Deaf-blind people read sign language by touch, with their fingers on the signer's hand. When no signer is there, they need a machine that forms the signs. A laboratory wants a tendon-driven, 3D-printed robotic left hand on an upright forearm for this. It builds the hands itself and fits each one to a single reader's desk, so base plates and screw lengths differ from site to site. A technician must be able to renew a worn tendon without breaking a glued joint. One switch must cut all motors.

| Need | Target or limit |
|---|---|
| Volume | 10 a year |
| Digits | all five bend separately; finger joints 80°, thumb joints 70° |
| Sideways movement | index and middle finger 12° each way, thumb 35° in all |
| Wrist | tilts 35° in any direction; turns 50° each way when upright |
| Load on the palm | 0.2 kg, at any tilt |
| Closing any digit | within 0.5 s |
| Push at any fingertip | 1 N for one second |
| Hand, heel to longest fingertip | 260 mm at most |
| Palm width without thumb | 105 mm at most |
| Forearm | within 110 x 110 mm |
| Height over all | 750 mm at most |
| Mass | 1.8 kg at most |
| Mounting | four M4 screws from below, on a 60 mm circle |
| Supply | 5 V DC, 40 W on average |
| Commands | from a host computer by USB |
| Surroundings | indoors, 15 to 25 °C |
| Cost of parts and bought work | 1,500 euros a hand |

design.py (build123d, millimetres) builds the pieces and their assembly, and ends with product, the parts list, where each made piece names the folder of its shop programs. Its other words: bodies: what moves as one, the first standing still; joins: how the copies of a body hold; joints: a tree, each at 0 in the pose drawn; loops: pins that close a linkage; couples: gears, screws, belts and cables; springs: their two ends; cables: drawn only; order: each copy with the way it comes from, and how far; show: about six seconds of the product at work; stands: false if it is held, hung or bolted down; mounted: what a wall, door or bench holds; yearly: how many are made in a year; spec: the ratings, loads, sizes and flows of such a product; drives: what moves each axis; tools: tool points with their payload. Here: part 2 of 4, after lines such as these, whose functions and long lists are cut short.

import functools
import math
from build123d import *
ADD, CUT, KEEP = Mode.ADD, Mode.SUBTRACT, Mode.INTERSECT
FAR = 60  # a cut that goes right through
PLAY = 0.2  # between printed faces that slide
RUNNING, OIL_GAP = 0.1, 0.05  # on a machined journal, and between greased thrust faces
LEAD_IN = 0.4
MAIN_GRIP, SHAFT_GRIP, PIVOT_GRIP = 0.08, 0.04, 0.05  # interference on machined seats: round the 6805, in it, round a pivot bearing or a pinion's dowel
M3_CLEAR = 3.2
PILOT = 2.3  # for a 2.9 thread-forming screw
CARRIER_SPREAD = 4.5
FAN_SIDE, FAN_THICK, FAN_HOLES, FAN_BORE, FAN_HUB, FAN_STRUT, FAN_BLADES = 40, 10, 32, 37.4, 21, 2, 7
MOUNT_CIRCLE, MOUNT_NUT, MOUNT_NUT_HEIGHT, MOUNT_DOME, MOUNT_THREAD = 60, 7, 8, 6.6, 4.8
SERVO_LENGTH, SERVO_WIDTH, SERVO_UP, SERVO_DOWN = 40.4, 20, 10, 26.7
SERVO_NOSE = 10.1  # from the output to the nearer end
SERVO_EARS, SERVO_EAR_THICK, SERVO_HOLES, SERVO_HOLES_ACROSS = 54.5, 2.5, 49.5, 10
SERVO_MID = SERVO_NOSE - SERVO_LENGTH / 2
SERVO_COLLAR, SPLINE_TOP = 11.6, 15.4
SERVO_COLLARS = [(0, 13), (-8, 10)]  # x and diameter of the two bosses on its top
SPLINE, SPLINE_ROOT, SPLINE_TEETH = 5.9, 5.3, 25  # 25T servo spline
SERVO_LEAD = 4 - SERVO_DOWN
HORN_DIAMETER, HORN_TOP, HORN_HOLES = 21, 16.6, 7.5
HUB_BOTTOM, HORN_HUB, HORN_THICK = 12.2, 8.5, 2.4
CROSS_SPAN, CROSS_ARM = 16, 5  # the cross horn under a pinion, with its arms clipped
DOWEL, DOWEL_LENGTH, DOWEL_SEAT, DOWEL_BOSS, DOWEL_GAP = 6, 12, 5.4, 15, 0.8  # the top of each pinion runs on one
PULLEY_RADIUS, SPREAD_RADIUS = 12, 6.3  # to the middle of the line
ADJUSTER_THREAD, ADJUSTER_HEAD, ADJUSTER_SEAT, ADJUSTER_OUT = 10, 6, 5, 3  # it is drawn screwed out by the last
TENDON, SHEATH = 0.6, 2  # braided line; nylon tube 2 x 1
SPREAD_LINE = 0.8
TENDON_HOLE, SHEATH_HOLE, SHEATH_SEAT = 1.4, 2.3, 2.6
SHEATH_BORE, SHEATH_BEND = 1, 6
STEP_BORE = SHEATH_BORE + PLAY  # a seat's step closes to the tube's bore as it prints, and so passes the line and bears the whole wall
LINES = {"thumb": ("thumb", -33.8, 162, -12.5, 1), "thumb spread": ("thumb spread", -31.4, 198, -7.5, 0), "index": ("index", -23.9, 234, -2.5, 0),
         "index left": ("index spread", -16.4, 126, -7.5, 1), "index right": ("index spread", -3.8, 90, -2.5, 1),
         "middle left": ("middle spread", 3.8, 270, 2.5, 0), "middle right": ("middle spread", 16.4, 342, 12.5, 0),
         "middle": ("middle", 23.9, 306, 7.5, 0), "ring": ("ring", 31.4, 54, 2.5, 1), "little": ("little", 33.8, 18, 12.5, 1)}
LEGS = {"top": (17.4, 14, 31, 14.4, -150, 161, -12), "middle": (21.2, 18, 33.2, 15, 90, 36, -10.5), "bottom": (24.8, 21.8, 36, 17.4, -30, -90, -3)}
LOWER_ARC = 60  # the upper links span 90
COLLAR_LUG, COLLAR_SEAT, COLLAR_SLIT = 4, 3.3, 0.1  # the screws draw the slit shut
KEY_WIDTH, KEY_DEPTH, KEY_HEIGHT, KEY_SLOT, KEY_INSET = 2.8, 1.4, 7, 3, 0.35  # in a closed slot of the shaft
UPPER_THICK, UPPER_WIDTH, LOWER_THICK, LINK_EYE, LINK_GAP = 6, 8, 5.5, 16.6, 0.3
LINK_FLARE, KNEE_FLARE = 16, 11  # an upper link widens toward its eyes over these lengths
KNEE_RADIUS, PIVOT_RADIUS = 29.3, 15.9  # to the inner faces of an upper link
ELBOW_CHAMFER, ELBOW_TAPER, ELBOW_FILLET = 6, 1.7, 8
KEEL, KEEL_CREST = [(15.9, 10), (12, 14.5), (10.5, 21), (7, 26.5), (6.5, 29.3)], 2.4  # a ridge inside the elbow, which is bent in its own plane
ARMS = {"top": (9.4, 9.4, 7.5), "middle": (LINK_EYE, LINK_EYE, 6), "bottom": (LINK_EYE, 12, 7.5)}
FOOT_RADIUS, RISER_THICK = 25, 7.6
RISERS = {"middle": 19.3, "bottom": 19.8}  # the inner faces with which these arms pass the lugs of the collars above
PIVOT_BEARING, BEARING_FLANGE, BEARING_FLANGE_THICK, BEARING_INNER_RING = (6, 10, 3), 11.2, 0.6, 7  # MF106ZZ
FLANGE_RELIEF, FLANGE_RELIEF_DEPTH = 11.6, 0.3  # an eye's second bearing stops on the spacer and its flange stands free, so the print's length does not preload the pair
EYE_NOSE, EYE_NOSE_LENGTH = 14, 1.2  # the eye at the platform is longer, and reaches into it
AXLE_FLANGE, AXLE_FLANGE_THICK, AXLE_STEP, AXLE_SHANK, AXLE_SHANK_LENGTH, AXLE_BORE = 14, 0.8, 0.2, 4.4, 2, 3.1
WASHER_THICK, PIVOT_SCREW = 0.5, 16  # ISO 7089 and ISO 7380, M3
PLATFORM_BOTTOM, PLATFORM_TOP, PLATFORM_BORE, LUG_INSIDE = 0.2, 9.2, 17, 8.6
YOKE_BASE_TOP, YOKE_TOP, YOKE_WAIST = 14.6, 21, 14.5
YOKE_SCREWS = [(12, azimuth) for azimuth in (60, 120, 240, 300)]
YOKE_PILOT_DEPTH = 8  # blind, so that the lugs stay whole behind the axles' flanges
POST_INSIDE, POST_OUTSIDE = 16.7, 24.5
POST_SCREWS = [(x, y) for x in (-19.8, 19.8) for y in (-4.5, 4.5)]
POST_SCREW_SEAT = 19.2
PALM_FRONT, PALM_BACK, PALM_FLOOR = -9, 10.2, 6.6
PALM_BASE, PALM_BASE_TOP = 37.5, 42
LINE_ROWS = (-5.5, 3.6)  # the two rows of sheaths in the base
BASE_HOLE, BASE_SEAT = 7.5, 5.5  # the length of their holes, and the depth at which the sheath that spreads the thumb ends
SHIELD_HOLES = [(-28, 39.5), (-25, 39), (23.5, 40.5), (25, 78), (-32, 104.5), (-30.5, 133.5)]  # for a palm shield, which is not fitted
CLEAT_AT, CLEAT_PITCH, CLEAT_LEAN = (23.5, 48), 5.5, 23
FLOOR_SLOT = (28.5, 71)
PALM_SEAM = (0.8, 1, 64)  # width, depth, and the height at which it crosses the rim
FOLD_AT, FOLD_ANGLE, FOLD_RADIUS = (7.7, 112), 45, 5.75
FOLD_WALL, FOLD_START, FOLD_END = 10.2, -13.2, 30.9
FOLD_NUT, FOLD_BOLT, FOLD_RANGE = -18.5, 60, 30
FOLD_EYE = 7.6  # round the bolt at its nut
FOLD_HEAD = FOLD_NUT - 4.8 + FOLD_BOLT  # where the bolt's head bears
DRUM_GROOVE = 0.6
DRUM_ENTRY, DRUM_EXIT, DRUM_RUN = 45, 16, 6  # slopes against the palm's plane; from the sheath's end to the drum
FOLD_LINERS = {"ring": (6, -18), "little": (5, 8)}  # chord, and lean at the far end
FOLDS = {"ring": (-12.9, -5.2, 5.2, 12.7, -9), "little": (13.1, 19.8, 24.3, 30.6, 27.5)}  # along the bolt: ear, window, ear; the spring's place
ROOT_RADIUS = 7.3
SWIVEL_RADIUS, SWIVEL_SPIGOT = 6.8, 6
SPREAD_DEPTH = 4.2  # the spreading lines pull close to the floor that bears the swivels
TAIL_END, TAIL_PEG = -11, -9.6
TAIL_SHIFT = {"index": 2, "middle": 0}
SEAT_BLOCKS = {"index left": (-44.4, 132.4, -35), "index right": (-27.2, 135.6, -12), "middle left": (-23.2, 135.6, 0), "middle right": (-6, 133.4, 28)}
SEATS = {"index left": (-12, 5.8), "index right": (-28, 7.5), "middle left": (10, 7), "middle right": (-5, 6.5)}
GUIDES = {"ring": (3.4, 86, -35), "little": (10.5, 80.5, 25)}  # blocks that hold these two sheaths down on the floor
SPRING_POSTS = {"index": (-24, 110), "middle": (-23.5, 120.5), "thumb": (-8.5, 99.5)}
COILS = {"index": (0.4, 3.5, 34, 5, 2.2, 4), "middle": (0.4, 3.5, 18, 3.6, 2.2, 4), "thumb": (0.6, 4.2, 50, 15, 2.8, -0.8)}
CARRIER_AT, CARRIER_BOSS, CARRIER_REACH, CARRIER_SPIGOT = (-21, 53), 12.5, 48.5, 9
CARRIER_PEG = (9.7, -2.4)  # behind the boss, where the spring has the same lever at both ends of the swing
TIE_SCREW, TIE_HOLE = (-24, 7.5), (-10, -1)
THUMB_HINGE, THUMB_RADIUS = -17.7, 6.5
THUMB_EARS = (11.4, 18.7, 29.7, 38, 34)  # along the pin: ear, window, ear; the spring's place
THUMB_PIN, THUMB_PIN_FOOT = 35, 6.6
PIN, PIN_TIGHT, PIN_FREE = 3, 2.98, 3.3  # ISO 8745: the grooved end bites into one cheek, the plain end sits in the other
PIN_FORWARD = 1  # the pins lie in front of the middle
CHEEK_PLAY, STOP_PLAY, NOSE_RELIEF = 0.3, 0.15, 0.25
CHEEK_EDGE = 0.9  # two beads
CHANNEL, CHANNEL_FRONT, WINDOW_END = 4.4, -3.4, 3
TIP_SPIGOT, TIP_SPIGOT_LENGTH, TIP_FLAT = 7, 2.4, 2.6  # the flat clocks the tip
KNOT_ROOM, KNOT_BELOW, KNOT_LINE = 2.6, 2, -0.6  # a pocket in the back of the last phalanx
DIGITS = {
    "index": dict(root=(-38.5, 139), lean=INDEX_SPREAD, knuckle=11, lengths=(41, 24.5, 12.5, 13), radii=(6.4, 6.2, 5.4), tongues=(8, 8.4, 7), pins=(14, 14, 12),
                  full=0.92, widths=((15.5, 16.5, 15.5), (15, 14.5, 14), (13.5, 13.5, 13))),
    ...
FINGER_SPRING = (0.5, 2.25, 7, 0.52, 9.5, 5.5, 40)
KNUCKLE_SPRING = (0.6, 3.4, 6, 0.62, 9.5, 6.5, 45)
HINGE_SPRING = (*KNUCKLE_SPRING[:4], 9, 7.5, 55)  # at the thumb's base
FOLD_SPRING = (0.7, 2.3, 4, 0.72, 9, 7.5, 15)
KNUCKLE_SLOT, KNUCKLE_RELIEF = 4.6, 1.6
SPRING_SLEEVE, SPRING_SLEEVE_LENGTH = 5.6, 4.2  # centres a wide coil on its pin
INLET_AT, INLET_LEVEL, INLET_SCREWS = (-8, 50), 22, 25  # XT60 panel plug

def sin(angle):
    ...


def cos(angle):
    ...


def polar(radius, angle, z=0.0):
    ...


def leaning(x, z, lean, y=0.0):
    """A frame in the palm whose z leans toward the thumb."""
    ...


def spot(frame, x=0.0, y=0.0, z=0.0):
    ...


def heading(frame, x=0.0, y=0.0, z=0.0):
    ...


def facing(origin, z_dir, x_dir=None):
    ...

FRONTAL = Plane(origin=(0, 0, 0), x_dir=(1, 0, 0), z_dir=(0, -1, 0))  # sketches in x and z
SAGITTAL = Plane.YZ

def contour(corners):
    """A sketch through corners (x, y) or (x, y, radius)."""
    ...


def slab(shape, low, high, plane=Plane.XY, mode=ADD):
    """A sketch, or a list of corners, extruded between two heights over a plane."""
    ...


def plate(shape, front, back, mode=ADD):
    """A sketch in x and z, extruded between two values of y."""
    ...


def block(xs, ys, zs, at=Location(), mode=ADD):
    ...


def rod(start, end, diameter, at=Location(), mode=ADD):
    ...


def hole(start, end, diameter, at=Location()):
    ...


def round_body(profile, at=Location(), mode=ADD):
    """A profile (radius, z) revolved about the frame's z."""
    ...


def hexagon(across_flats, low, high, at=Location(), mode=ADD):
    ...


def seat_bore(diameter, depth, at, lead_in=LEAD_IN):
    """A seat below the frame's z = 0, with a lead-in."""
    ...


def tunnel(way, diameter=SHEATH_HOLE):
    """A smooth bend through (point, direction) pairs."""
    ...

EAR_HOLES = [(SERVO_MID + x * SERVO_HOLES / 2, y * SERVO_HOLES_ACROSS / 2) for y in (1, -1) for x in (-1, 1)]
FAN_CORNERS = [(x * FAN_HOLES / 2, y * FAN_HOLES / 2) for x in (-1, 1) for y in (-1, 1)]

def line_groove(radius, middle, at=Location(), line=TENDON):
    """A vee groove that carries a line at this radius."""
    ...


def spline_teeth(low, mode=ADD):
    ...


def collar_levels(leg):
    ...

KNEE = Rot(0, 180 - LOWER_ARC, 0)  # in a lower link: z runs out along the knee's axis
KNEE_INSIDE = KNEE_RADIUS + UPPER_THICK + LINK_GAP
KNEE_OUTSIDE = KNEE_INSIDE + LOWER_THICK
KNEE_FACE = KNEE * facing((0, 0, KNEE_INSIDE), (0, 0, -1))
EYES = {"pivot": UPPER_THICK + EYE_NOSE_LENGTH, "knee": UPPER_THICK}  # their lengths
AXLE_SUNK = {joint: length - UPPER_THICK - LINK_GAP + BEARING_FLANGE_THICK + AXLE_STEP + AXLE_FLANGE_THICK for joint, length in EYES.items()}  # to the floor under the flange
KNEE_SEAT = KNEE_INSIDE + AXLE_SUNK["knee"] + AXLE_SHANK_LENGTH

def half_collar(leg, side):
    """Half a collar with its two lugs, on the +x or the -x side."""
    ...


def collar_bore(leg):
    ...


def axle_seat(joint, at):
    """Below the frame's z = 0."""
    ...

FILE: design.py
def lower_link(leg):
    shaft, (bottom, top), (narrow, wide, thick) = LEGS[leg][0], collar_levels(leg), ARMS[leg]

    def on_face(distance, r=None, z=None):
        return (r, (r * sin(LOWER_ARC) - distance) / cos(LOWER_ARC)) if z is None else ((distance + z * cos(LOWER_ARC)) / sin(LOWER_ARC), z)

    def in_knee(distance, down):
        point = spot(KNEE, down, 0, distance)
        return point.X, point.Z

    knee = [in_knee(KNEE_OUTSIDE, LINK_EYE / 2), in_knee(KNEE_OUTSIDE, 0), in_knee(KNEE_INSIDE, 0)]
    foot = RISERS[leg] + RISER_THICK if leg == "bottom" else FOOT_RADIUS
    heel = [on_face(KNEE_INSIDE + thick, z=bottom)] if leg == "top" else [(foot, bottom), on_face(KNEE_INSIDE + thick, r=foot)]
    instep = [on_face(KNEE_INSIDE, r=RISERS[leg]), (RISERS[leg], top)] if leg in RISERS else [on_face(KNEE_INSIDE, z=top)]
    level = knee[0][1]
    with BuildPart() as arm:
        plate([(COLLAR_SLIT, bottom), *heel, *knee, *instep, (COLLAR_SLIT, top)], -FAR, FAR)
        side = [(narrow / 2 - PLAY, 0), (narrow / 2 - PLAY, level), (wide / 2 - PLAY, max(top, heel[-1][1])), (wide / 2 - PLAY, bottom)]
        slab(side + [(-y, z) for y, z in side[::-1]], -FAR, FAR, SAGITTAL, KEEP)
    with BuildPart() as link:
        half_collar(leg, 1)
        add(arm.part)
        rod((0, 0, KNEE_INSIDE), (0, 0, KNEE_OUTSIDE), LINK_EYE, KNEE)
        axle_seat("knee", KNEE_FACE)
        hole((0, 0, KNEE_SEAT), (0, 0, FAR), 6.1, KNEE)
        collar_bore(leg)
        block((shaft / 2 - KEY_DEPTH, shaft / 2 + 1), (-KEY_WIDTH / 2, KEY_WIDTH / 2), (bottom, bottom + KEY_HEIGHT))
    return link.part


def collar_cap(leg):
    with BuildPart() as cap:
        half_collar(leg, -1)
        collar_bore(leg)
    return cap.part


def make_top_link():
    return lower_link("top")


def make_middle_link():
    return lower_link("middle")


def make_bottom_link():
    return lower_link("bottom")


def make_top_cap():
    return collar_cap("top")


def make_middle_cap():
    return collar_cap("middle")


def make_bottom_cap():
    return collar_cap("bottom")


# The face of each eye that is away from its axle's flange
EYE_FACES = {"pivot": facing((PIVOT_RADIUS + UPPER_THICK, 0, 0), (1, 0, 0)), "knee": facing((0, KNEE_RADIUS, 0), (0, -1, 0))}
BEARING_SEATS = {joint: [face * Pos(0, 0, -EYES[joint]) * Rot(180, 0, 0), face] for joint, face in EYE_FACES.items()}  # where the flanges lie


def make_upper_link():
    """Its platform pivot is the x axis, its knee the y axis."""
    x0, x1, y0, y1 = PIVOT_RADIUS, PIVOT_RADIUS + UPPER_THICK, KNEE_RADIUS, KNEE_RADIUS + UPPER_THICK
    half, eye = UPPER_WIDTH / 2, LINK_EYE / 2 - 0.6
    outside = [(x1, LINK_FLARE), (x1 - ELBOW_TAPER, y1 - ELBOW_CHAMFER), (x1 - ELBOW_TAPER - ELBOW_CHAMFER, y1)]
    with BuildPart() as link:
        slab([(x0, 0), (x1, 0), *outside, (0, y1), (0, y0), (x0, y0, ELBOW_FILLET)], -half, half)
        keel = contour([(x1, KEEL[0][1]), *outside, (KEEL[-1][0], y1), *KEEL[::-1]])
        slab(keel, -KEEL_CREST / 2, KEEL_CREST / 2)
        for side in (-1, 1):
            extrude(Pos(0, 0, side * KEEL_CREST / 2) * keel, amount=half - KEEL_CREST / 2, dir=(0, 0, side), taper=40)
        slab([(0, -eye), (LINK_FLARE, -half), (LINK_FLARE, half), (0, eye)], x0, x1, SAGITTAL)
        plate([(0, -eye), (KNEE_FLARE, -half), (KNEE_FLARE, half), (0, eye)], y0, y1)
        rod((x0 - EYE_NOSE_LENGTH, 0, 0), (x0, 0, 0), EYE_NOSE)
        for joint, seats in BEARING_SEATS.items():
            rod((0, 0, 0), (0, 0, -UPPER_THICK), LINK_EYE, EYE_FACES[joint])
            hole((0, 0, 0), (0, 0, -FLANGE_RELIEF_DEPTH), FLANGE_RELIEF, EYE_FACES[joint])
            for seat, sunk in zip(seats, (0, FLANGE_RELIEF_DEPTH)):
                seat_bore(PIVOT_BEARING[1] - PIVOT_GRIP, EYES[joint] - 1, seat * Pos(0, 0, -sunk), 0.3)
    return link.part


PLATFORM_FLAT = PIVOT_RADIUS - LINK_GAP
PIVOTS = {leg: facing((0, 0, 0), polar(1, sizes[4]), (0, 0, 1)) for leg, sizes in LEGS.items()}
PIVOT_NUT = PLATFORM_FLAT - AXLE_SUNK["pivot"] - AXLE_SHANK_LENGTH  # the floor of its pocket


def make_platform():
    with BuildPart() as platform:
        hexagon(2 * PLATFORM_FLAT, PLATFORM_BOTTOM, PLATFORM_TOP)
        for pivot in PIVOTS.values():
            rod((0, 0, LUG_INSIDE), (0, 0, PLATFORM_FLAT), LINK_EYE, pivot)
            axle_seat("pivot", pivot * Pos(0, 0, PLATFORM_FLAT))
            hexagon(5.7, 0, PIVOT_NUT, pivot, CUT)
        hole((0, 0, -FAR), (0, 0, FAR), PLATFORM_BORE)
        for radius, azimuth in YOKE_SCREWS:
            hole(polar(radius, azimuth, PLATFORM_TOP), polar(radius, azimuth, PLATFORM_TOP - YOKE_PILOT_DEPTH), PILOT)
    return platform.part


def make_yoke():
    with BuildPart() as yoke:
        hexagon(2 * PLATFORM_FLAT, PLATFORM_TOP, YOKE_BASE_TOP)
        block((-YOKE_WAIST, YOKE_WAIST), (-FAR, FAR), (0, FAR), mode=KEEP)
        for side in (-1, 1):
            arm = [(10, 11), (YOKE_WAIST, 11), (POST_OUTSIDE, YOKE_TOP - 1), (POST_OUTSIDE, YOKE_TOP), (POST_INSIDE, YOKE_TOP), (10, YOKE_BASE_TOP + 0.6)]
            plate([(side * x, z) for x, z in arm], PALM_FRONT, PALM_BACK)
        hole((0, 0, 0), (0, 0, FAR), PLATFORM_BORE)
        for radius, azimuth in YOKE_SCREWS:
            hole(polar(radius, azimuth), polar(radius, azimuth, FAR), M3_CLEAR)
        for x, y in POST_SCREWS:
            hole((x, y, 0), (x, y, YOKE_TOP), M3_CLEAR)
            hole((x, y, 0), (x, y, POST_SCREW_SEAT), 5.9)
    return yoke.part


# Palm

FOLD_DEPTH = PALM_FRONT + FOLD_RADIUS
FOLD = leaning(*FOLD_AT, -FOLD_ANGLE, FOLD_DEPTH)  # x along the bolt, z toward the fingers
CARRIER = leaning(*CARRIER_AT, CARRIER_SPREAD)
THUMB_BASE = leaning(THUMB_HINGE, 0, 90, PALM_FRONT + THUMB_RADIUS)  # in the carrier: x along the pin, z toward the thumb
ROOTS = {name: leaning(*digit["root"], digit["lean"]) for name, digit in DIGITS.items()}
THUMB_ROOT = CARRIER.inverse() * ROOTS["thumb"]
SLIDING_BACK = PALM_FLOOR - PLAY  # of the pieces that turn on the palm's floor
LINE_DEPTH = LINE_ROWS[0]
TIE_ANGLE = 35  # where the spreading lines enter a swivel


def on_fold(along, across):
    point = spot(FOLD, along, 0, across)
    return point.X, point.Z


def disc(x, z, radius, front, back, mode=ADD):
    rod((x, front, z), (x, back, z), 2 * radius, mode=mode)


def seat_frame(name):
    """Where a spreading line's sheath ends."""
    (finger, side), (lean, run) = name.split(), SEATS[name]
    return leaning(*DIGITS[finger]["root"], -lean, SPREAD_DEPTH) * Pos(SPREAD_RADIUS if side == "right" else -SPREAD_RADIUS, 0, -run)


def base_mouth(name):
    """Where a sheath enters the palm's base, with z out of the hole."""
    *_, x, row = LINES[name]
    return Location((x, LINE_ROWS[row], PALM_BASE), (180, 0, 0))


def guide_frame(name):
    x, z, lean = GUIDES[name]
    return leaning(x, z, -lean, LINE_ROWS[1])


def groove_plane(hinge, ears):
    return hinge * Pos(sum(ears[1:3]) / 2, 0, 0)


def on_drum(hinge, ears, radius, slope):
    """Where a line that rises toward the palm side by this slope touches the drum, with z along the line."""
    return groove_plane(hinge, ears) * Rot(slope, 0, 0) * Pos(0, DRUM_GROOVE - radius, 0)


def drum_seat(hinge, ears, radius):
    """Where the sheath ends."""
    return on_drum(hinge, ears, radius, DRUM_ENTRY) * Pos(0, 0, -DRUM_RUN)


def liner_mouth(hinge, ears, radius, short=0.0):
    """Point and direction at which the line, off the drum, meets the far wall of its window."""
    frame = on_drum(hinge, ears, radius, -DRUM_EXIT)
    return spot(frame, z=(radius + PLAY - (radius - DRUM_GROOVE) * sin(DRUM_EXIT)) / cos(DRUM_EXIT) - short), heading(frame, z=1)


def sheath_seat(at, lead_in=0.5, step=1.6):
    """The sheath stops at the frame's origin and the tendon goes on along z."""
    hole((0, 0, -SHEATH_SEAT - lead_in), (0, 0, 0), SHEATH_HOLE, at)
    hole((0, 0, 0), (0, 0, step), STEP_BORE, at)


def spring_peg(name, x, z, foot):
    """It rises from y = foot through a spring's hook, and has a head beyond it."""
    *_, peg, y = COILS[name]
    r, length = peg / 2, abs(foot - y)
    round_body([(0, -length), (r + 0.25 * (length - 1), -length), (r, -1), (r, 0.5), (r + 0.7, 1.2), (r + 0.7, 1.8), (0, 1.8)], facing((x, y, z), (0, y - foot, 0)))


def spigot(diameter):
    """It turns in the palm's floor, and stands just proud of its back for the washer."""
    r, end = diameter / 2, PALM_BACK + PLAY
    round_body([(0, 0), (r, 0), (r, end - LEAD_IN), (r - LEAD_IN, end), (0, end)], facing((0, 0, 0), (0, 1, 0)))


def spring_leg_hole(spring, hinge, x, way):
    """For one leg of a torsion spring, which presses toward the back."""
    wire, radius, turns, pitch, behind, beyond, _ = spring
    x += way * turns * pitch / 2
    block((x - 0.7, x + 0.7), (radius - 1, radius + wire / 2 + 0.05), (0, way * ((beyond if way > 0 else behind) + 0.5)), hinge, CUT)


def make_palm():
    ear = -FOLD_RADIUS - STOP_PLAY
    rim = [(-31, PALM_BASE), (-POST_OUTSIDE, PALM_BASE), (-POST_OUTSIDE, YOKE_TOP), (-POST_INSIDE, YOKE_TOP), (-POST_INSIDE, PALM_BASE),
           (POST_INSIDE, PALM_BASE), (POST_INSIDE, YOKE_TOP), (POST_OUTSIDE, YOKE_TOP), (POST_OUTSIDE, PALM_BASE), (26.5, PALM_BASE), (27, 44),
           (39, 71, 6), on_fold(FOLD_END, 12.2), on_fold(FOLD_END, ear), on_fold(FOLD_START, ear), on_fold(FOLD_START, -0.9),
           (-2.5, 145.5, 2.5), (-21, 145.5), (-31, 143.5), (-42, 141), (-50, 140, 1), (-50, 136.5, 3), (-45, 129, 4), (-45, 105, 3), (-40, 102.5), (-34, 101),
           (-25.5, 95.5), (-21.5, 93), (-18.5, 61, 1.5), (-27, 61, 4), (-32.5, 54, 6), (-32, 46.5), (-31, 43)]
    tray = [(-14, PALM_BASE_TOP), (21, PALM_BASE_TOP), (21.5, 43), (24.5, 44.5), (36, 70.5), (29, 77), on_fold(FOLD_END + 5, -FOLD_WALL), on_fold(-15.4, -FOLD_WALL), on_fold(-17.4, -8),
            (-5.5, 122), (-5.5, 138), (-9, 135), (-17, 135), (-19, 137.5), (-32, 137.5), (-34, 135), (-42.5, 133), (-42.5, 106.5), (-33, 104.5), (-13.5, 104), (-13.5, 60)]
    carrier_x, carrier_z = CARRIER_AT
    with BuildPart() as swing:  # the room in which the thumb's carrier swings
        disc(carrier_x, carrier_z, CARRIER_REACH + 0.6, PALM_FRONT, PALM_FLOOR)
        plate([(-FAR, 46.5), (-13, 46.5), (-13, 110), (-FAR, 110)], PALM_FRONT, PALM_FLOOR, KEEP)
        disc(carrier_x, carrier_z, CARRIER_BOSS + 0.3, PALM_FRONT, PALM_FLOOR)
        plate([(-34, 47), (-34, 39.6), (-30, 39.6), (-27, 44), (-27, 47)], PALM_FRONT + 2.4, PALM_FLOOR)
        plate([(-34, 47), (-34, 42), (-27, 42), (-27, 47)], PALM_FRONT, PALM_FLOOR)
    with BuildPart() as palm:
        plate(rim, PALM_FRONT, PALM_BACK)
        plate(tray, PALM_FRONT, PALM_FLOOR, CUT)
        add(swing.part, mode=CUT)
        plate([(-17, 67), (-15.5, 67), (-10.5, 103), (-14, 103), (-12, 101)], 1.8, PALM_FLOOR)  # the carrier's inward stop
        seat_bore(CARRIER_SPIGOT + 2 * PLAY, PALM_BACK - PALM_FLOOR, facing((carrier_x, PALM_FLOOR, carrier_z), (0, -1, 0)))
        for name in TAIL_SHIFT:  # pivots of the swivels, with room for the knuckles to spread
            x, z = DIGITS[name]["root"]
            heel = DIGITS[name]["knuckle"] - DIGITS[name]["radii"][0] - 0.5
            plate([(x, z + heel), (x + 9.6, z + heel - 2.6), (x + 12, z + 12), (x - 12, z + 12), (x - 9.6, z + heel - 2.6)], PALM_FRONT + 2, PALM_BACK, CUT)
            plate([(x + 5.6, z + 4), (x + 7.6, z + 11), (x - 7.6, z + 11), (x - 5.6, z + 4)], PALM_FRONT, PALM_FLOOR, CUT)
            disc(x, z, SWIVEL_RADIUS, PALM_FLOOR, PALM_BACK)  # the floor runs on behind the whole swivel
            seat_bore(SWIVEL_SPIGOT + PLAY, PALM_BACK - PALM_FLOOR, facing((x, PALM_FLOOR, z), (0, -1, 0)))
        for x, z in SHIELD_HOLES[2:]:
            disc(x, z, 1.9, PALM_FRONT, PALM_FLOOR)
        for x, z in SHIELD_HOLES:
            disc(x, z, 0.8, PALM_FRONT, PALM_FRONT + 6, CUT)
        for k in range(3):
            block((-2, 3), (-6, PALM_FLOOR), (-1.5, 1.5), leaning(*CLEAT_AT, -CLEAT_LEAN) * Pos(0, 0, k * CLEAT_PITCH))
        for x in sorted({line[3] for line in LINES.values()})[1:]:  # guides for the sheaths over the base
            block((x - 2, x + 2), (-7.8, PALM_FLOOR), (PALM_BASE_TOP, PALM_BASE_TOP + 2.6))
        for name in LINES:
            hole((0, 0, 0), (0, 0, -(BASE_SEAT if name == "thumb spread" else BASE_HOLE)), SHEATH_HOLE, base_mouth(name))
            hole((0, 0, 0), (0, 0, -BASE_HOLE), STEP_BORE, base_mouth(name))
        for name, (x, z, lean) in SEAT_BLOCKS.items():
            block((-2.2, 2.2), (PALM_FRONT + 1, PALM_FLOOR), (-SHEATH_SEAT, 1.4), leaning(x, z, -lean))
            block((-2, 2), (-2.4, PALM_FLOOR - SPREAD_DEPTH), (-SHEATH_SEAT, 4), seat_frame(name))
        for name in GUIDES:
            block((-2.3, 2.3), (-3.6, PALM_FLOOR - LINE_ROWS[1]), (-2, 2), guide_frame(name))
            hole((0, 0, -2), (0, 0, 2), SHEATH_HOLE + PLAY, guide_frame(name))
            sheath_seat(drum_seat(FOLD, FOLDS[name], FOLD_RADIUS), 3, DRUM_RUN)
        rod((FOLD_START, 0, 0), (FOLD_NUT, 0, 0), FOLD_EYE, FOLD)
        for name in TAIL_SHIFT:
            disc(*DIGITS[name]["root"], SWIVEL_RADIUS + 0.3, PALM_FRONT, PALM_FLOOR, CUT)
        for name, (_, run) in SEATS.items():
            sheath_seat(seat_frame(name), 4)
            hole((0, 0, 1.6), (0, 0, run), 1.8, seat_frame(name))
        for name, (x, z) in SPRING_POSTS.items():
            spring_peg(name, x, z, PALM_FLOOR)
        hole((FOLD_NUT - 3, 0, 0), (FAR, 0, 0), M3_CLEAR, FOLD)
        hole((FOLD_HEAD, 0, 0), (FAR, 0, 0), 5.9, FOLD)
        block((FOLD_NUT - 5.4, FOLD_NUT), (-FAR, 3.4), (-2.9, 2.9), FOLD, CUT)
        for *_, x in FOLDS.values():
            spring_leg_hole(FOLD_SPRING, FOLD, x, -1)
        for x, y in POST_SCREWS:
            hole((x, y, YOKE_TOP), (x, y, YOKE_TOP + 12.5), PILOT)
        for x in (0, 5):
            disc(x, 46.5, 1, 0, PALM_BACK, CUT)
        slot = leaning(*FLOOR_SLOT, -FOLD_ANGLE)
        block((-1.5, 1.5), (0, PALM_BACK), (-3, 3), slot, CUT)
        slab([(-2.5, PALM_FLOOR), (4.5, PALM_FLOOR), (1.5, PALM_FLOOR + 2), (-2.5, PALM_FLOOR + 2)], -3.4, 3.4, Plane(slot), CUT)  # the sloping recess round it
        wide, deep, level = PALM_SEAM
        with BuildSketch(FRONTAL.offset(-PALM_FLOOR - deep)):  # the seam runs across the floor and over the rim
            with BuildLine():
                Polyline((13, 82.5), (13, 74))
                ThreePointArc((13, 74), (20.5, 66.5), (28.5, level))
                Polyline((28.5, level), (32.5, level))
                offset(amount=wide / 2)
            make_face()
        extrude(amount=deep, mode=CUT)
        block((30, FAR), (PALM_FRONT, PALM_FRONT + deep), (level - wide / 2, level + wide / 2), mode=CUT)
    return palm.part


def rounded_corner(radius, z, way, at=Location(), xs=(-FAR, FAR)):
    """Rounds the palm side of a hinge's end about its pin at z; the back stays square and is the stop."""
    with BuildSketch() as corner:
        Polygon(*[(0, z - way * NOSE_RELIEF), (-20, z - way * NOSE_RELIEF), (-20, z + way * 20), (0, z + way * 20)][::-way], align=None)
        with Locations((0, z - way * NOSE_RELIEF)):
            Circle(radius, mode=CUT)
    slab(corner.sketch, *xs, Plane(at * SAGITTAL.location), CUT)

def tongue_slot(at, way):
    """The slot that holds a knuckle spring and shows the tendon; the tongue's body lies toward way."""
    wire, radius, *_, leg, _ = KNUCKLE_SPRING
    block((-KNUCKLE_SLOT / 2, KNUCKLE_SLOT / 2), (-12, radius + wire / 2 + 0.1), (-way * 10, way * (leg + 0.5)), at, CUT)
    hole((-12, 0, 0), (12, 0, 0), PIN_FREE, at)


def knuckle_frame(name):
    return Pos(0, -PIN_FORWARD, DIGITS[name]["knuckle"])


def knuckle_tongue(name, at, back):
    """The tongue on which a digit turns."""
    radius, half = DIGITS[name]["radii"][0], DIGITS[name]["tongues"][0] / 2
    with BuildPart() as tongue:
        slab([(-half, -radius - 2.5), (half, -radius - 2.5), (half, radius, 0.8), (-half, radius, 0.8)], -back - PIN_FORWARD, radius, Plane(at * FRONTAL.location))
        rounded_corner(radius, 0, 1, at)
    add(tongue.part)
    tongue_slot(at, -1)


def round_root(name, radius, back, at):
    """The round base of a finger, cut flat under the knuckle."""
    digit = DIGITS[name]
    with BuildPart() as root:
        rod((0, PALM_FRONT, 0), (0, back, 0), 2 * radius, at)
        block((-FAR, FAR), (-FAR, FAR), (digit["knuckle"] - digit["radii"][0] - STOP_PLAY, FAR), at, CUT)
    add(root.part)


def tail_seat(name):
    return Pos(TAIL_SHIFT[name], LINE_DEPTH, TAIL_END + SHEATH_SEAT)


def tie_hole(name, side):
    """From a swivel's groove into its tongue's slot, where the spreading line is knotted."""
    return Vector(side * SPREAD_RADIUS * cos(TIE_ANGLE), SPREAD_DEPTH, SPREAD_RADIUS * sin(TIE_ANGLE)), Vector(side * 1.6, -1, DIGITS[name]["knuckle"] - 6)


def swivel(name):
    shift, (*_, peg, _), seat = TAIL_SHIFT[name], COILS[name], tail_seat(name)
    with BuildPart() as base:
        round_root(name, SWIVEL_RADIUS, SLIDING_BACK, Location())
        line_groove(SPREAD_RADIUS, -SPREAD_DEPTH, FRONTAL.location, SPREAD_LINE)
        knuckle_tongue(name, knuckle_frame(name), SLIDING_BACK)
        block((shift - 2, shift + 2), (PALM_FRONT + 1.2, 1.6), (TAIL_END, -SWIVEL_RADIUS + 2))
        block((shift - 2, shift + 2), (PALM_FRONT, 0), (TAIL_END, TAIL_END + 3))
        disc(shift, TAIL_PEG, peg / 2, 0, SLIDING_BACK)
        spigot(SWIVEL_SPIGOT)
        disc(0, 0, PILOT / 2, -1.4, PALM_BACK + PLAY, CUT)
        sheath_seat(seat)
        hole(spot(seat, z=1.5), (0, LINE_DEPTH, DIGITS[name]["knuckle"] - 6), TENDON_HOLE)
        for side in (-1, 1):
            mouth, knot = tie_hole(name, side)
            hole(mouth - (knot - mouth).normalized() * 1.5, knot, TENDON_HOLE)
    return base.part


def make_index_swivel():
    return swivel("index")


def make_middle_swivel():
    return swivel("middle")


def drum_hinge(hinge, radius, ears, sizes):
    """Two ears with a window for the drum between them, and a pocket for the return spring."""
    start, window_start, window_end, end, spring = ears
    wire, coil, turns, pitch, *_ = sizes
    half, reach = (turns * pitch + wire) / 2 + 0.2, coil + wire / 2 + 0.1
    block((window_start, window_end), (-FAR, FAR), (-FAR, radius + PLAY), hinge, CUT)
    hole((start - 1, 0, 0), (end + 1, 0, 0), PIN_FREE, hinge)
    block((spring - half, spring + half), (-reach, reach), (-FAR, reach), hinge, CUT)
    spring_leg_hole(sizes, hinge, spring, 1)


def liner_end(name):
    """The frame in which a fold's liner ends, aimed at the finger."""
    (chord, lean), (mouth, _) = FOLD_LINERS[name], liner_mouth(FOLD, FOLDS[name], FOLD_RADIUS)
    return leaning(mouth.X + chord * sin((FOLD_ANGLE + lean) / 2), mouth.Z + chord * cos((FOLD_ANGLE + lean) / 2), -lean, LINE_DEPTH)


def fold_liner(name, short=0.0):
    return [liner_mouth(FOLD, FOLDS[name], FOLD_RADIUS, short), (spot(liner_end(name), z=short), heading(liner_end(name), z=1))]


def fold_piece(name, edge, hollow, floor_holes, eased, recesses=()):
    (start, *_, end, _), root = FOLDS[name], ROOTS[name]
    with BuildPart() as fold:
        plate([(*on_fold(end, -FOLD_RADIUS), 1), (*on_fold(start, -FOLD_RADIUS), 1), *edge], PALM_FRONT, PALM_BACK)
        plate(hollow, PALM_FRONT, PALM_FLOOR, CUT)
        block((-2.4, 2.4), (PALM_FRONT - LINE_DEPTH, PALM_FLOOR - LINE_DEPTH), (-FOLD_LINERS[name][0], 0), liner_end(name))
        round_root(name, ROOT_RADIUS, PALM_FLOOR + PLAY, root)
        knuckle_tongue(name, root * knuckle_frame(name), SLIDING_BACK)
        r = FOLD_RADIUS  # a facet on the ears meets the palm's wall at the end of the fold
        facet = [(0, -r), (-r * sin(FOLD_RANGE), -r * cos(FOLD_RANGE)), (-2 * r, r * (2 * sin(FOLD_RANGE) - 1) / cos(FOLD_RANGE)), (-2 * r, -2 * r), (0, -2 * r)]
        slab(facet, start - 1, end + 1, Plane(FOLD * SAGITTAL.location), CUT)
        drum_hinge(FOLD, FOLD_RADIUS, FOLDS[name], FOLD_SPRING)
        hole((FOLD_NUT - 2, 0, 0), (FOLDS["ring"][0], 0, 0), FOLD_EYE + 2 * CHEEK_PLAY, FOLD)
        tunnel(fold_liner(name, 0.6))
        round_body([(0, -0.5), (1.8, -0.5), (1, 0.5), (TENDON_HOLE / 2, 1.6), (0, 1.6)], root * Pos(0, LINE_DEPTH, -ROOT_RADIUS), CUT)  # a bell mouth
        for x in recesses:
            block((x - 0.7, x + 0.7), (-FAR, 0.6 - FOLD_RADIUS), (-0.5, 4.5), FOLD, CUT)
        hole((0, LINE_DEPTH, -ROOT_RADIUS - 1), (0, LINE_DEPTH, DIGITS[name]["knuckle"] - 6), TENDON_HOLE, root)
        for x, z in floor_holes:
            disc(x, z, 1.5, 0, PALM_BACK, CUT)
        for section, low, high in eased:  # bevels that let it fold past its neighbours
            slab(section, low, high, mode=CUT)
    return fold.part


def make_ring_fold():
    start, *_, end, _ = FOLDS["ring"]
    edge = [on_fold(start, 1.7), (-0.5, 133), (2.5, 141.5), (14.5, 142.5), (15, 140.5), (19, 141.5, 1), (19, 138), (17.5, 133, 4), (17.5, 127, 2), (20.5, 127), on_fold(end, 5.7)]
    hollow = [(3.4, 121), (3.4, 126), (2, 128), (2, 135), (15.5, 135), (15.5, 126), (18, 124.5), (18, 113), on_fold(0, 7.8), on_fold(-5.6, 7.8), (4.5, 119.9)]
    eased = [([(21, -2), (21, 11), (17.5, 11)], 100, 128), ([(21, -9.5), (21, -5), (19.8, -9.5)], 104, 128)]
    return fold_piece("ring", edge, hollow, [(5, 126.5), (12, 126.5)], eased)


def make_little_fold():
    start, *_, end, _ = FOLDS["little"]
    edge = [on_fold(start, 7.5), (22.5, 128), (24.5, 132), (37.5, 131.5), (40.5, 132, 1), (41, 127.5, 5), (38, 122, 4), on_fold(end, 12.2)]
    hollow = [(24.5, 107), (24.5, 125), (36, 125), (36, 100), on_fold(28.4, 7.8), on_fold(16.2, 7.8)]
    return fold_piece("little", edge, hollow, [(26.5, 116), (32, 116)], [], (16.5, 27.5))


def tendon_drum(radius, ears):
    length = ears[2] - ears[1] - 2 * PLAY
    with BuildPart() as drum:
        Cylinder(radius - 0.15, length)
        chamfer(drum.edges().filter_by(GeomType.CIRCLE), 0.3)
        line_groove(radius - DRUM_GROOVE, 0)
        Hole(PIN_FREE / 2)
    return drum.part


def make_ring_drum():
    return tendon_drum(FOLD_RADIUS, FOLDS["ring"])


def make_little_drum():
    return tendon_drum(FOLD_RADIUS, FOLDS["little"])


def make_thumb_drum():
    return tendon_drum(THUMB_RADIUS, THUMB_EARS)


THUMB_SEAT = drum_seat(THUMB_BASE, THUMB_EARS, THUMB_RADIUS)
THUMB_TURN = spot(THUMB_SEAT, z=-1 - SHEATH_BEND) - (0, 0, SHEATH_BEND)  # where the sheath, coming up the carrier's back, starts to turn toward its seat
THUMB_BEND = [(THUMB_TURN, Vector(0, 0, 1)), (spot(THUMB_SEAT, z=-1), heading(THUMB_SEAT, z=1))]
THUMB_WRAP = polar(PULLEY_RADIUS, 50)  # where the spreading line leaves the boss's rim


def make_thumb_carrier():
    spine, low, high = THUMB_HINGE + THUMB_RADIUS + STOP_PLAY, THUMB_EARS[0] - PLAY, THUMB_EARS[3] + PLAY
    frame = [(-1, 0), (-1, CARRIER_REACH), (-9, 47.5, 20), (-15.5, 45.5, 20), (-22.5, 41.5, 3), (-22.5, high), (spine, high), (spine, low),
             (-31, low, 0.5), (-24, 3.5), (-15, -6, 1.5), (-11, -5)]
    with BuildPart() as carrier:
        disc(0, 0, CARRIER_BOSS, PALM_FRONT, SLIDING_BACK)
        line_groove(PULLEY_RADIUS, -LINE_DEPTH, FRONTAL.location)
        plate([(0, -5.6), (4.6, -3.2), (5.6, 0), (4.6, 3.2), (1, 5.5), (1, 14), (14, 14), (14, -14), (-2, -14)], -3.2, SLIDING_BACK, CUT)  # room for the spring and the sheath
        plate([(3, 7), (3, 12), (9.5, 11.5), (10, 7)], PALM_FRONT, PALM_FRONT + 2)
        plate([(-1, 7.8, 1.5), (3, 7.8, 1.5), (3, 14), (-1, 14)], PALM_FRONT, SLIDING_BACK, CUT)
        plate(frame, PALM_FRONT, SLIDING_BACK)
        block((-FAR, 0), (-FAR, 0), (-FAR, 0), facing((-10.5, PALM_FRONT, -2.3), (0, 0, 1)) * Rot(0, 23, 0) * Rot(38, 0, 0), CUT)  # the facet under the lower arm
        rounded_corner(5.2, 0, 1, THUMB_BASE, (high, FAR))
        block((high, FAR), (-20, 20), (5.3, 20), THUMB_BASE * Rot(81, 0, 0), CUT)  # the base's shoulder sweeps over the upper arm
        spring_peg("thumb", *CARRIER_PEG, -4)
        spigot(CARRIER_SPIGOT)
        disc(0, 0, 1.7, PALM_FRONT, PALM_BACK + PLAY, CUT)
        x, y, z = THUMB_TURN
        plate([(2, 5), (2, 9.5), (x + 1.6, 13.5), (x + 1.6, z + 1), (x - 1.6, z + 1), (x - 1.6, 11), (-2.5, 6)], LINE_ROWS[1] - 1.6, SLIDING_BACK, CUT)
        tunnel(THUMB_BEND, SHEATH_HOLE + PLAY)
        hole((0, 0, -1.5), (0, 0, 0), SHEATH_HOLE, THUMB_SEAT)
        round_body([(0, 0), (STEP_BORE / 2, 0), (STEP_BORE / 2, 0.6), (TENDON_HOLE, DRUM_RUN), (0, DRUM_RUN)], THUMB_SEAT, CUT)  # flared, so that the line runs free
        hole((THUMB_PIN_FOOT - 1, 0, 0), (FAR, 0, 0), PIN_TIGHT, THUMB_BASE)
        hole((-10, 0, 0), (THUMB_PIN_FOOT, 0, 0), 2, THUMB_BASE)  # for a punch
        spring_leg_hole(HINGE_SPRING, THUMB_BASE, THUMB_EARS[4], -1)
        hole((THUMB_WRAP.X * 1.05, LINE_DEPTH, THUMB_WRAP.Y * 1.05), (TIE_HOLE[0], LINE_DEPTH, TIE_HOLE[1]), 1.8)
        disc(*TIE_HOLE, 0.9, PALM_FRONT, LINE_DEPTH + 1, CUT)
        disc(*TIE_SCREW, PILOT / 2, PALM_FRONT, PALM_FRONT + 11, CUT)
    return carrier.part


def thumb_liner(short=0.0):
    return [liner_mouth(THUMB_BASE, THUMB_EARS, THUMB_RADIUS, short), (spot(THUMB_ROOT, 0, LINE_DEPTH, -8.5), heading(THUMB_ROOT, z=1))]


def make_thumb_base():
    (low, *_, high, spring), digit = THUMB_EARS, DIGITS["thumb"]
    heel, waist, width = THUMB_HINGE + THUMB_RADIUS, -34, digit["widths"][0][0]
    shoulder = THUMB_ROOT * Pos(0, 0, -digit["radii"][0] - STOP_PLAY)
    sections = [(leaning(waist, 28.2, 90, (PALM_FRONT + SLIDING_BACK) / 2), 29.6, SLIDING_BACK - PALM_FRONT, 0.6),
                (leaning(-44, 34, 51, PALM_FRONT + 8.4), 23, 16.8, 4), (shoulder, width + 0.2, width * digit["full"], 7.8)]
    with BuildPart() as base:
        for frame, wide, thick, radius in sections:
            with BuildSketch(Plane(frame)):
                RectangleRounded(wide, thick, radius)
        loft(ruled=True)
        plate([(heel, low), (heel, high), (-23.3, high), (-23.3, 41.5), (-25.5, 43), (waist, 43), (waist, 13.4), (-30.8, low)], PALM_FRONT, SLIDING_BACK)
        rounded_corner(THUMB_RADIUS, 0, -1, THUMB_BASE, (low - 1, high + 1))
        drum_hinge(THUMB_BASE, THUMB_RADIUS, THUMB_EARS, HINGE_SPRING)
        block((spring - 2.4, spring - 1.1), (-FAR, 0), (-FAR, -2.2), THUMB_BASE, CUT)  # the spring's fixed leg swings through here
        knuckle_tongue("thumb", THUMB_ROOT * knuckle_frame("thumb"), 7.2)
        tunnel(thumb_liner(0.6))
        hole((0, LINE_DEPTH, -9), (0, LINE_DEPTH, -6), TENDON_HOLE, THUMB_ROOT)
    return base.part


# Digits

def digit_skin(name, stations):
    """Lofts oval sections (z, width)."""
    sections = []
    for z, width in stations:
        with BuildSketch(Plane.XY.offset(z)) as section:
            with Locations((0, PIN_FORWARD)):
                Ellipse(width / 2, width * DIGITS[name]["full"] / 2)
        sections.append(section.sketch)
    loft(sections)


def fork(name, joint, z, way):
    """Two cheeks round the pin at z, open toward way."""
    radius, half = DIGITS[name]["radii"][joint], DIGITS[name]["tongues"][joint] / 2 + CHEEK_PLAY
    rounded_corner(radius, z, way)
    block((-half, half), (-FAR, FAR), (z - way * (radius + STOP_PLAY), z + way * FAR), mode=CUT)
    hole((-FAR, 0, z), (FAR, 0, z), PIN_TIGHT)
    width = DIGITS[name]["widths"][joint - 1][-1] if joint else DIGITS[name]["widths"][0][0]
    edge = DIGITS[name]["full"] * math.sqrt((width / 2) ** 2 - (half + CHEEK_EDGE) ** 2)
    for side, reach in ((1, STOP_PLAY), (-1, STOP_PLAY if joint else KNUCKLE_RELIEF)):  # the cheeks' knife edges are blunted
        block((-FAR, FAR), (PIN_FORWARD + side * edge, side * FAR), (z - way * (radius + reach), z + way * FAR), mode=CUT)


def channel(low, high, spring=FINGER_SPRING, width=CHANNEL):
    """For the tendon along its palm side and the springs' legs along its back."""
    wire, radius, *_ = spring
    back, half = radius + wire / 2 + 0.05, width / 2 - 0.05
    slab([(-half, CHANNEL_FRONT, 1.2), (half, CHANNEL_FRONT, 1.2), (half, back), (-half, back)], low, high, mode=CUT)


def tip_spigot(z, play=0.0, mode=ADD):
    """Round, with a flat at the back."""
    with BuildSketch(Plane.XY.offset(z)) as section:
        with Locations((0, PIN_FORWARD)):
            Circle(TIP_SPIGOT / 2 + play)
        with Locations((0, PIN_FORWARD + TIP_FLAT + play)):
            Rectangle(FAR, FAR, align=(Align.CENTER, Align.MIN), mode=CUT)
    extrude(section.sketch, amount=TIP_SPIGOT_LENGTH + 2 * play, mode=mode)


def phalanx(name, k):
    digit = DIGITS[name]
    length, radius, widths = digit["lengths"][k], digit["radii"][k], digit["widths"][k]
    last = k == len(digit["radii"]) - 1
    end = length + (0 if last else digit["radii"][k + 1])
    with BuildPart() as bone:
        digit_skin(name, [(-radius + (end + radius) * i / (len(widths) - 1), width) for i, width in enumerate(widths)])
        if k == 0:
            fork(name, 0, 0, -1)
            block((-digit["tongues"][0] / 2 - CHEEK_PLAY, digit["tongues"][0] / 2 + CHEEK_PLAY), (-FAR, 1), (0, radius + KNUCKLE_RELIEF), mode=CUT)
            slab([(0, radius), (-5.2, radius), (-5.2, radius + KNUCKLE_RELIEF), (CHANNEL_FRONT + 0.4, radius + 14), (0, radius + 14)], -1.2, 1.2, SAGITTAL, CUT)  # the tendon's mouth
            channel(0, KNUCKLE_SPRING[4] + 0.5, KNUCKLE_SPRING, KNUCKLE_SLOT)
        else:
            rounded_corner(radius, 0, -1)
            half, shoulder = digit["tongues"][k] / 2, radius + STOP_PLAY
            beside = [(half, shoulder), (half, LEAD_IN - radius), (half - 2 * LEAD_IN, -LEAD_IN - radius), (FAR, -LEAD_IN - radius), (FAR, shoulder)]
            for side in (-1, 1):
                plate([(side * x, z) for x, z in beside], -FAR, FAR, CUT)
            block((-CHANNEL / 2, CHANNEL / 2), (-FAR, 0), (-FAR, WINDOW_END), mode=CUT)
            block((-CHANNEL / 2, CHANNEL / 2), (-1, FINGER_SPRING[1] + FINGER_SPRING[0] / 2 + 0.1), (-FAR, 3), mode=CUT)
            hole((-FAR, 0, 0), (FAR, 0, 0), PIN_FREE)
        if last:  # the tendon is knotted in the pocket, and is renewed with the tip left on
            channel(0, FINGER_SPRING[5] + 0.5)
            tip_spigot(length)
            hole((0, KNOT_LINE, 0), (0, KNOT_LINE, length - KNOT_BELOW), TENDON_HOLE)
            hole((0, KNOT_LINE - 1, length - KNOT_BELOW), (0, FAR, length - KNOT_BELOW), KNOT_ROOM)
        else:
            fork(name, k + 1, length, 1)
            channel(0, length)
    return bone.part


def tip_rows(name):
    """Height and width of a fingertip's sections: a slight taper, then a dome."""
    length, width = DIGITS[name]["lengths"][-1], DIGITS[name]["widths"][-1][-1]
    dome = 0.46 * width
    crown = width - 0.11 * (length - dome) - 0.3
    return [(0, width), ((length - dome) / 2, (width + crown) / 2 + 0.15)] + [(length - dome + dome * sin(a), crown * cos(a)) for a in (0, 30, 60)] + [(length, 0)]


def fingertip(name):
    rows = tip_rows(name)
    with BuildPart() as dome:
        with BuildSketch(FRONTAL):
            with BuildLine():
                Spline(*[(width / 2, z) for z, width in rows], tangents=((-0.03, 1), (-1, 0)))
                Polyline((0, rows[-1][0]), (0, 0), (rows[0][1] / 2, 0))
            make_face()
        revolve(axis=Axis.Z)
        scale(by=(1, DIGITS[name]["full"], 1), about=(0, 0, 0))
    with BuildPart() as tip:
        with Locations((0, PIN_FORWARD)):
            add(dome.part)
        tip_spigot(0, PLAY / 2, CUT)
    return tip.part


def make_index_proximal():
    return phalanx("index", 0)


def make_index_medial():
    return phalanx("index", 1)


def make_index_distal():
    return phalanx("index", 2)


def make_index_tip():
    return fingertip("index")


def make_middle_proximal():
    return phalanx("middle", 0)


def make_middle_medial():
    return phalanx("middle", 1)


def make_middle_distal():
    return phalanx("middle", 2)


def make_middle_tip():
    return fingertip("middle")


def make_ring_proximal():
    return phalanx("ring", 0)


def make_ring_medial():
    return phalanx("ring", 1)


def make_ring_distal():
    return phalanx("ring", 2)


def make_ring_tip():
    return fingertip("ring")


def make_little_proximal():
    return phalanx("little", 0)


def make_little_medial():
    return phalanx("little", 1)


def make_little_distal():
    return phalanx("little", 2)


def make_little_tip():
    return fingertip("little")


def make_thumb_proximal():
    return phalanx("thumb", 0)


def make_thumb_distal():
    return phalanx("thumb", 1)


def make_thumb_tip():
    return fingertip("thumb")


# Springs

def torsion_spring(wire, radius, turns, pitch, behind, beyond, _):
    half = turns * pitch / 2
    with BuildPart() as spring:
        rod((-half - wire * 0.54, 0, 0), (half + wire * 0.54, 0, 0), 2 * radius + wire * 1.08)
        hole((-FAR, 0, 0), (FAR, 0, 0), 2 * radius - wire * 1.08)
        rod((-half, radius, -behind), (-half, radius, 0), wire)
        rod((half, radius, 0), (half, radius, beyond), wire)
    return spring.part


def make_finger_spring():
    return torsion_spring(*FINGER_SPRING)


def make_knuckle_spring():
    return torsion_spring(*KNUCKLE_SPRING)


def make_fold_spring():
    return torsion_spring(*FOLD_SPRING)


def make_hinge_spring():
    return torsion_spring(*HINGE_SPRING)


def make_spring_sleeve():
    with BuildPart() as sleeve:
        Cylinder(SPRING_SLEEVE / 2, SPRING_SLEEVE_LENGTH)
        Hole(M3_CLEAR / 2)
    return sleeve.part


def coil_ends(name):
    """The ends of a tension spring's hooks, in the palm: first on the floor's post, then on the moving peg."""
    wire, _, _, _, peg, y = COILS[name]
    post = Vector(SPRING_POSTS[name][0], y, SPRING_POSTS[name][1])
    moving = spot(CARRIER, CARRIER_PEG[0], y, CARRIER_PEG[1]) if name == "thumb" else spot(ROOTS[name], TAIL_SHIFT[name], y, TAIL_PEG)
    beyond = (moving - post).normalized() * (peg / 2 + wire / 2)
    return post - beyond, moving + beyond


def coil_length(name):
    start, end = coil_ends(name)
    return round((end - start).length, 1)


def tension_spring(name):
    wire, outside, *_ = COILS[name]
    with BuildPart() as spring:
        rod((0, 0, 0), (0, 0, coil_length(name)), outside)
        hole((0, 0, 0), (0, 0, coil_length(name)), outside - 2 * wire)
    return spring.part


def make_index_spring():
    return tension_spring("index")


def make_middle_spring():
    return tension_spring("middle")


def make_thumb_spring():
    return tension_spring("thumb")


# Bought parts

def make_servo_case():
    with BuildPart() as case:
        with Locations((SERVO_MID, 0, (SERVO_UP - SERVO_DOWN) / 2)):
            Box(SERVO_LENGTH, SERVO_WIDTH, SERVO_UP + SERVO_DOWN)
        fillet(case.edges().filter_by(Axis.Z), 1)
        with BuildSketch():
            with Locations((SERVO_MID, 0)):
                RectangleRounded(SERVO_EARS, SERVO_WIDTH, 1.6)
            with Locations(*EAR_HOLES):
                Circle(2.2, mode=CUT)
        extrude(amount=SERVO_EAR_THICK)
        for x, diameter in SERVO_COLLARS:
            rod((x, 0, SERVO_UP), (x, 0, SERVO_COLLAR), diameter)
        hole((0, 0, SERVO_COLLAR - 2), (0, 0, SERVO_COLLAR), SPLINE + 0.4)
        block((SERVO_NOSE - 1.5, SERVO_NOSE), (-2.25, 2.25), (SERVO_LEAD - 0.95, SERVO_LEAD + 0.95), mode=CUT)
    return case.part


def make_servo_output():
    with BuildPart() as output:
        rod((0, 0, SERVO_COLLAR - 2), (0, 0, SERVO_COLLAR), SPLINE + 0.1)
        spline_teeth(SERVO_COLLAR)
        hole((0, 0, SPLINE_TOP - 5), (0, 0, SPLINE_TOP), 3)
    return output.part


def make_servo_horn():
    with BuildPart() as horn:
        hub, bore = HORN_HUB / 2, M3_CLEAR / 2
        round_body([(bore, HUB_BOTTOM), (hub, HUB_BOTTOM), (hub, HORN_TOP - HORN_THICK), (HORN_DIAMETER / 2, HORN_TOP - HORN_THICK), (HORN_DIAMETER / 2, HORN_TOP), (bore, HORN_TOP)])
        spline_teeth(HUB_BOTTOM, CUT)
        with Locations((0, 0, HORN_TOP)):
            with PolarLocations(HORN_HOLES, 4):
                Hole(0.85, HORN_THICK)
            with PolarLocations(HORN_HOLES, 2):  # opened with a drill for the pulley's screws
                Hole(1.15, HORN_THICK)
    return horn.part


def make_cross_horn():
    with BuildPart() as horn:
        rod((0, 0, HUB_BOTTOM), (0, 0, HORN_TOP), HORN_HUB)
        for turn in (0, 90):
            block((-CROSS_SPAN / 2, CROSS_SPAN / 2), (-CROSS_ARM / 2, CROSS_ARM / 2), (HORN_TOP - HORN_THICK, HORN_TOP), Rot(0, 0, turn))
        spline_teeth(HUB_BOTTOM, CUT)
        hole((0, 0, HUB_BOTTOM), (0, 0, HORN_TOP), M3_CLEAR)
    return horn.part


def make_sheath_adjuster():
    """A hollow M3 screw whose head is the sheath's ferrule; z = 0 is under the head."""
    with BuildPart() as adjuster:
        hexagon(4, 0, ADJUSTER_HEAD)
        round_body([(0, 0), (1.5, 0), (1.5, 0.3 - ADJUSTER_THREAD), (1.2, -ADJUSTER_THREAD), (0, -ADJUSTER_THREAD)])
        hole((0, 0, -ADJUSTER_THREAD), (0, 0, ADJUSTER_HEAD), SHEATH_BORE)
        seat_bore(SHEATH + RUNNING, ADJUSTER_SEAT, Pos(0, 0, ADJUSTER_HEAD))
    return adjuster.part


def make_fan_frame():
    """Its outlet face is z = 0, and its leads leave toward -y."""
    with BuildPart() as frame:
        with BuildSketch():
            RectangleRounded(FAN_SIDE, FAN_SIDE, 3.4)
            Circle(FAN_BORE / 2, mode=CUT)
            with Locations(*FAN_CORNERS):
                Circle(1.75, mode=CUT)
        extrude(amount=FAN_THICK)
        rod((0, 0, 0), (0, 0, FAN_STRUT), FAN_HUB)
        for turn in (-90, 30, 150):
            block((0, FAN_BORE / 2 + 0.5), (-1.9, 1.9), (0, FAN_STRUT), Rot(0, 0, turn))
    return frame.part


def make_fan_rotor():
    low, high = FAN_STRUT + 0.4, FAN_THICK - 0.5
    with BuildPart() as rotor:
        for k in range(FAN_BLADES):
            block((FAN_HUB / 2 - 1.5, FAN_BORE / 2), (-4.5, 4.5), (-0.4, 0.4), Rot(0, 0, 360 * k / FAN_BLADES) * Pos(0, 0, (low + high) / 2) * Rot(40, 0, 0))
        rod((0, 0, low), (0, 0, high), FAN_HUB)
        rod((0, 0, low), (0, 0, high), FAN_BORE - 1.2, mode=KEEP)
    return rotor.part


def socket_screw(length):
    """ISO 4762, M3"""
    d, head = 3, 2.75
    with BuildPart() as screw:
        round_body([(0, -length), (d * 0.38, -length), (d / 2, d * 0.12 - length), (d / 2, 0), (head, 0), (head, d * 0.9), (head * 0.91, d), (0, d)])
        hexagon(d * 0.82, d * 0.45, d, mode=CUT)
    return screw.part


def make_pivot_screw():
    """ISO 7380, M3"""
    with BuildPart() as screw:
        round_body([(0, -PIVOT_SCREW), (1.15, -PIVOT_SCREW), (1.5, 0.36 - PIVOT_SCREW), (1.5, 0), (2.85, 0), (2.85, 0.35), (2.3, 1.3, 2), (1.3, 1.65), (0, 1.65)])
        hexagon(2, 0.6, 1.65, mode=CUT)
    return screw.part


def pan_screw(d, length, head, height, point):
    """ISO 7045, or thread-forming with a point."""
    with BuildPart() as screw:
        round_body([(0, -length), (d * (0.1 if point else 0.38), -length), (d / 2, d * (0.8 if point else 0.12) - length), (d / 2, 0), (head / 2, 0),
                    (head / 2, height * 0.55), (head * 0.31, height), (0, height)])
        for turn in (0, 90):
            block((-head / 4, head / 4), (-d / 9, d / 9), (height * 0.4, height), Rot(0, 0, turn), CUT)
    return screw.part


def make_side_screw():
    with BuildPart() as screw:
        round_body([(0, -8), (0.1, -8), (1.25, -5), (1.25, -1.25), (2.5, 0), (0, 0)])
        for turn in (0, 90):
            block((-1.3, 1.3), (-0.3, 0.3), (-0.9, 0), Rot(0, 0, turn), CUT)
    return screw.part


def lock_nut(d, across_flats, height, overall):
    """ISO 10511"""
    flat = across_flats / 2
    with BuildPart() as body:
        hexagon(across_flats, 0, height)
        round_body([(d / 2, 0), (flat - 0.02, 0), (flat + 0.6, 0.45), (flat + 0.6, height - 0.45), (flat - 0.02, height), (d / 2, height)], mode=KEEP)
        round_body([(d / 2, height), (flat - 0.15, height), (flat - 0.15, overall - 0.4), (flat - 0.55, overall), (d / 2, overall)])
    return body.part


def grooved_pin(length):
    """ISO 8745."""
    r = PIN / 2
    with BuildPart() as pin:
        round_body([(0, 0), (r - 0.3, 0), (r, 0.5), (r, length - 0.3), (r - 0.3, length), (0, length)])
        for turn in (0, 120, 240):
            slab([(r + 0.05, length / 2), (r + 0.05, length), (r - 0.3, length)], -0.15, 0.15, Plane(Rot(0, 0, turn) * FRONTAL.location), CUT)
    return pin.part


def ring(bore, outside, width, edge=0.0):
    r = outside / 2
    with BuildPart() as body:
        rim = [(r - edge, 0), (r, edge), (r, width - edge), (r - edge, width)] if edge else [(r, 0), (r, width)]
        round_body([(bore / 2, 0), *rim, (bore / 2, width)])
    return body.part


def pivot_bearing_ring(outer):
    """The outer one has the flange, which bears on z = 0, and carries the two shields."""
    (bore, outside, width), top = PIVOT_BEARING, BEARING_FLANGE_THICK
    r, inner, bottom = outside / 2, BEARING_INNER_RING / 2, top - width
    with BuildPart() as body:
        if outer:
            round_body([(inner + 0.2, bottom + 0.2), (r - 0.5, bottom + 0.2), (r - 0.5, bottom), (r - 0.15, bottom), (r, bottom + 0.15), (r, 0),
                        (BEARING_FLANGE / 2, 0), (BEARING_FLANGE / 2, top), (r - 0.5, top), (r - 0.5, top - 0.2), (inner + 0.2, top - 0.2)])
        else:
            round_body([(bore / 2, bottom), (inner, bottom), (inner, top), (bore / 2, top)])
    return body.part


def make_mounting_nut():
    """DIN 1587, M4"""
    flat, dome = MOUNT_NUT / 2, MOUNT_DOME / 2
    with BuildPart() as nut:
        hexagon(MOUNT_NUT, 0, 3.2)
        round_body([(0, 0), (flat - 0.02, 0), (flat + 0.6, 0.45), (flat + 0.6, 2.75), (flat - 0.02, 3.2), (0, 3.2)], mode=KEEP)
        round_body([(0, 3.2), (dome, 3.2), (dome, MOUNT_NUT_HEIGHT, dome - 0.2), (0, MOUNT_NUT_HEIGHT)])
        hole((0, 0, 0), (0, 0, MOUNT_THREAD), 4)
    return nut.part


def dowel_pin(diameter):
    """ISO 2338"""
    r, edge = diameter / 2, diameter / 10
    with BuildPart() as dowel:
        round_body([(0, 0), (r - edge, 0), (r, edge), (r, DOWEL_LENGTH - edge), (r - edge, DOWEL_LENGTH), (0, DOWEL_LENGTH)])
    return dowel.part


def make_power_inlet():
    """XT60 panel plug; the panel's face is z = 0."""
    with BuildPart() as inlet:
        slab([(-8, -17, 5), (8, -17, 5), (8, 17, 5), (-8, 17, 5)], 0, 2)
        block((-4.2, 4.2), (-8, 8), (-11, 4))
        slab([(-3.4, -7.2), (3.4, -7.2), (3.4, 5), (1.4, 7.2), (-1.4, 7.2), (-3.4, 5)], -4, 4, mode=CUT)
        for side in (-1, 1):
            rod((0, side * 3.6, -15), (0, side * 3.6, 3), 3.5)
            hole((0, side * INLET_SCREWS / 2, 0), (0, side * INLET_SCREWS / 2, 2), M3_CLEAR)
    return inlet.part


ROCKER_SWITCH_L = 21  # rim length, in front of the panel
ROCKER_SWITCH_W = 15  # rim width
ROCKER_SWITCH_RIM = 2  # rim thickness
ROCKER_SWITCH_CUT_L = 19.2  # cut-out length
ROCKER_SWITCH_CUT_W = 13  # cut-out width
ROCKER_SWITCH_PANEL_MIN = 0.8  # thinnest panel
ROCKER_SWITCH_PANEL_MAX = 2.5  # thickest panel
ROCKER_SWITCH_DEPTH = 12.5  # body depth behind the panel's front, without the tabs
ROCKER_SWITCH_TILT = 10  # tilt of the rocker to either side
ROCKER_SWITCH_TAB_W = 4.8  # width of the push-on tabs
ROCKER_SWITCH_TAB_L = 7.5  # length of the tabs
ROCKER_SWITCH_TABS = [[0, 0], [7, 0]]  # tabs' places, x and y
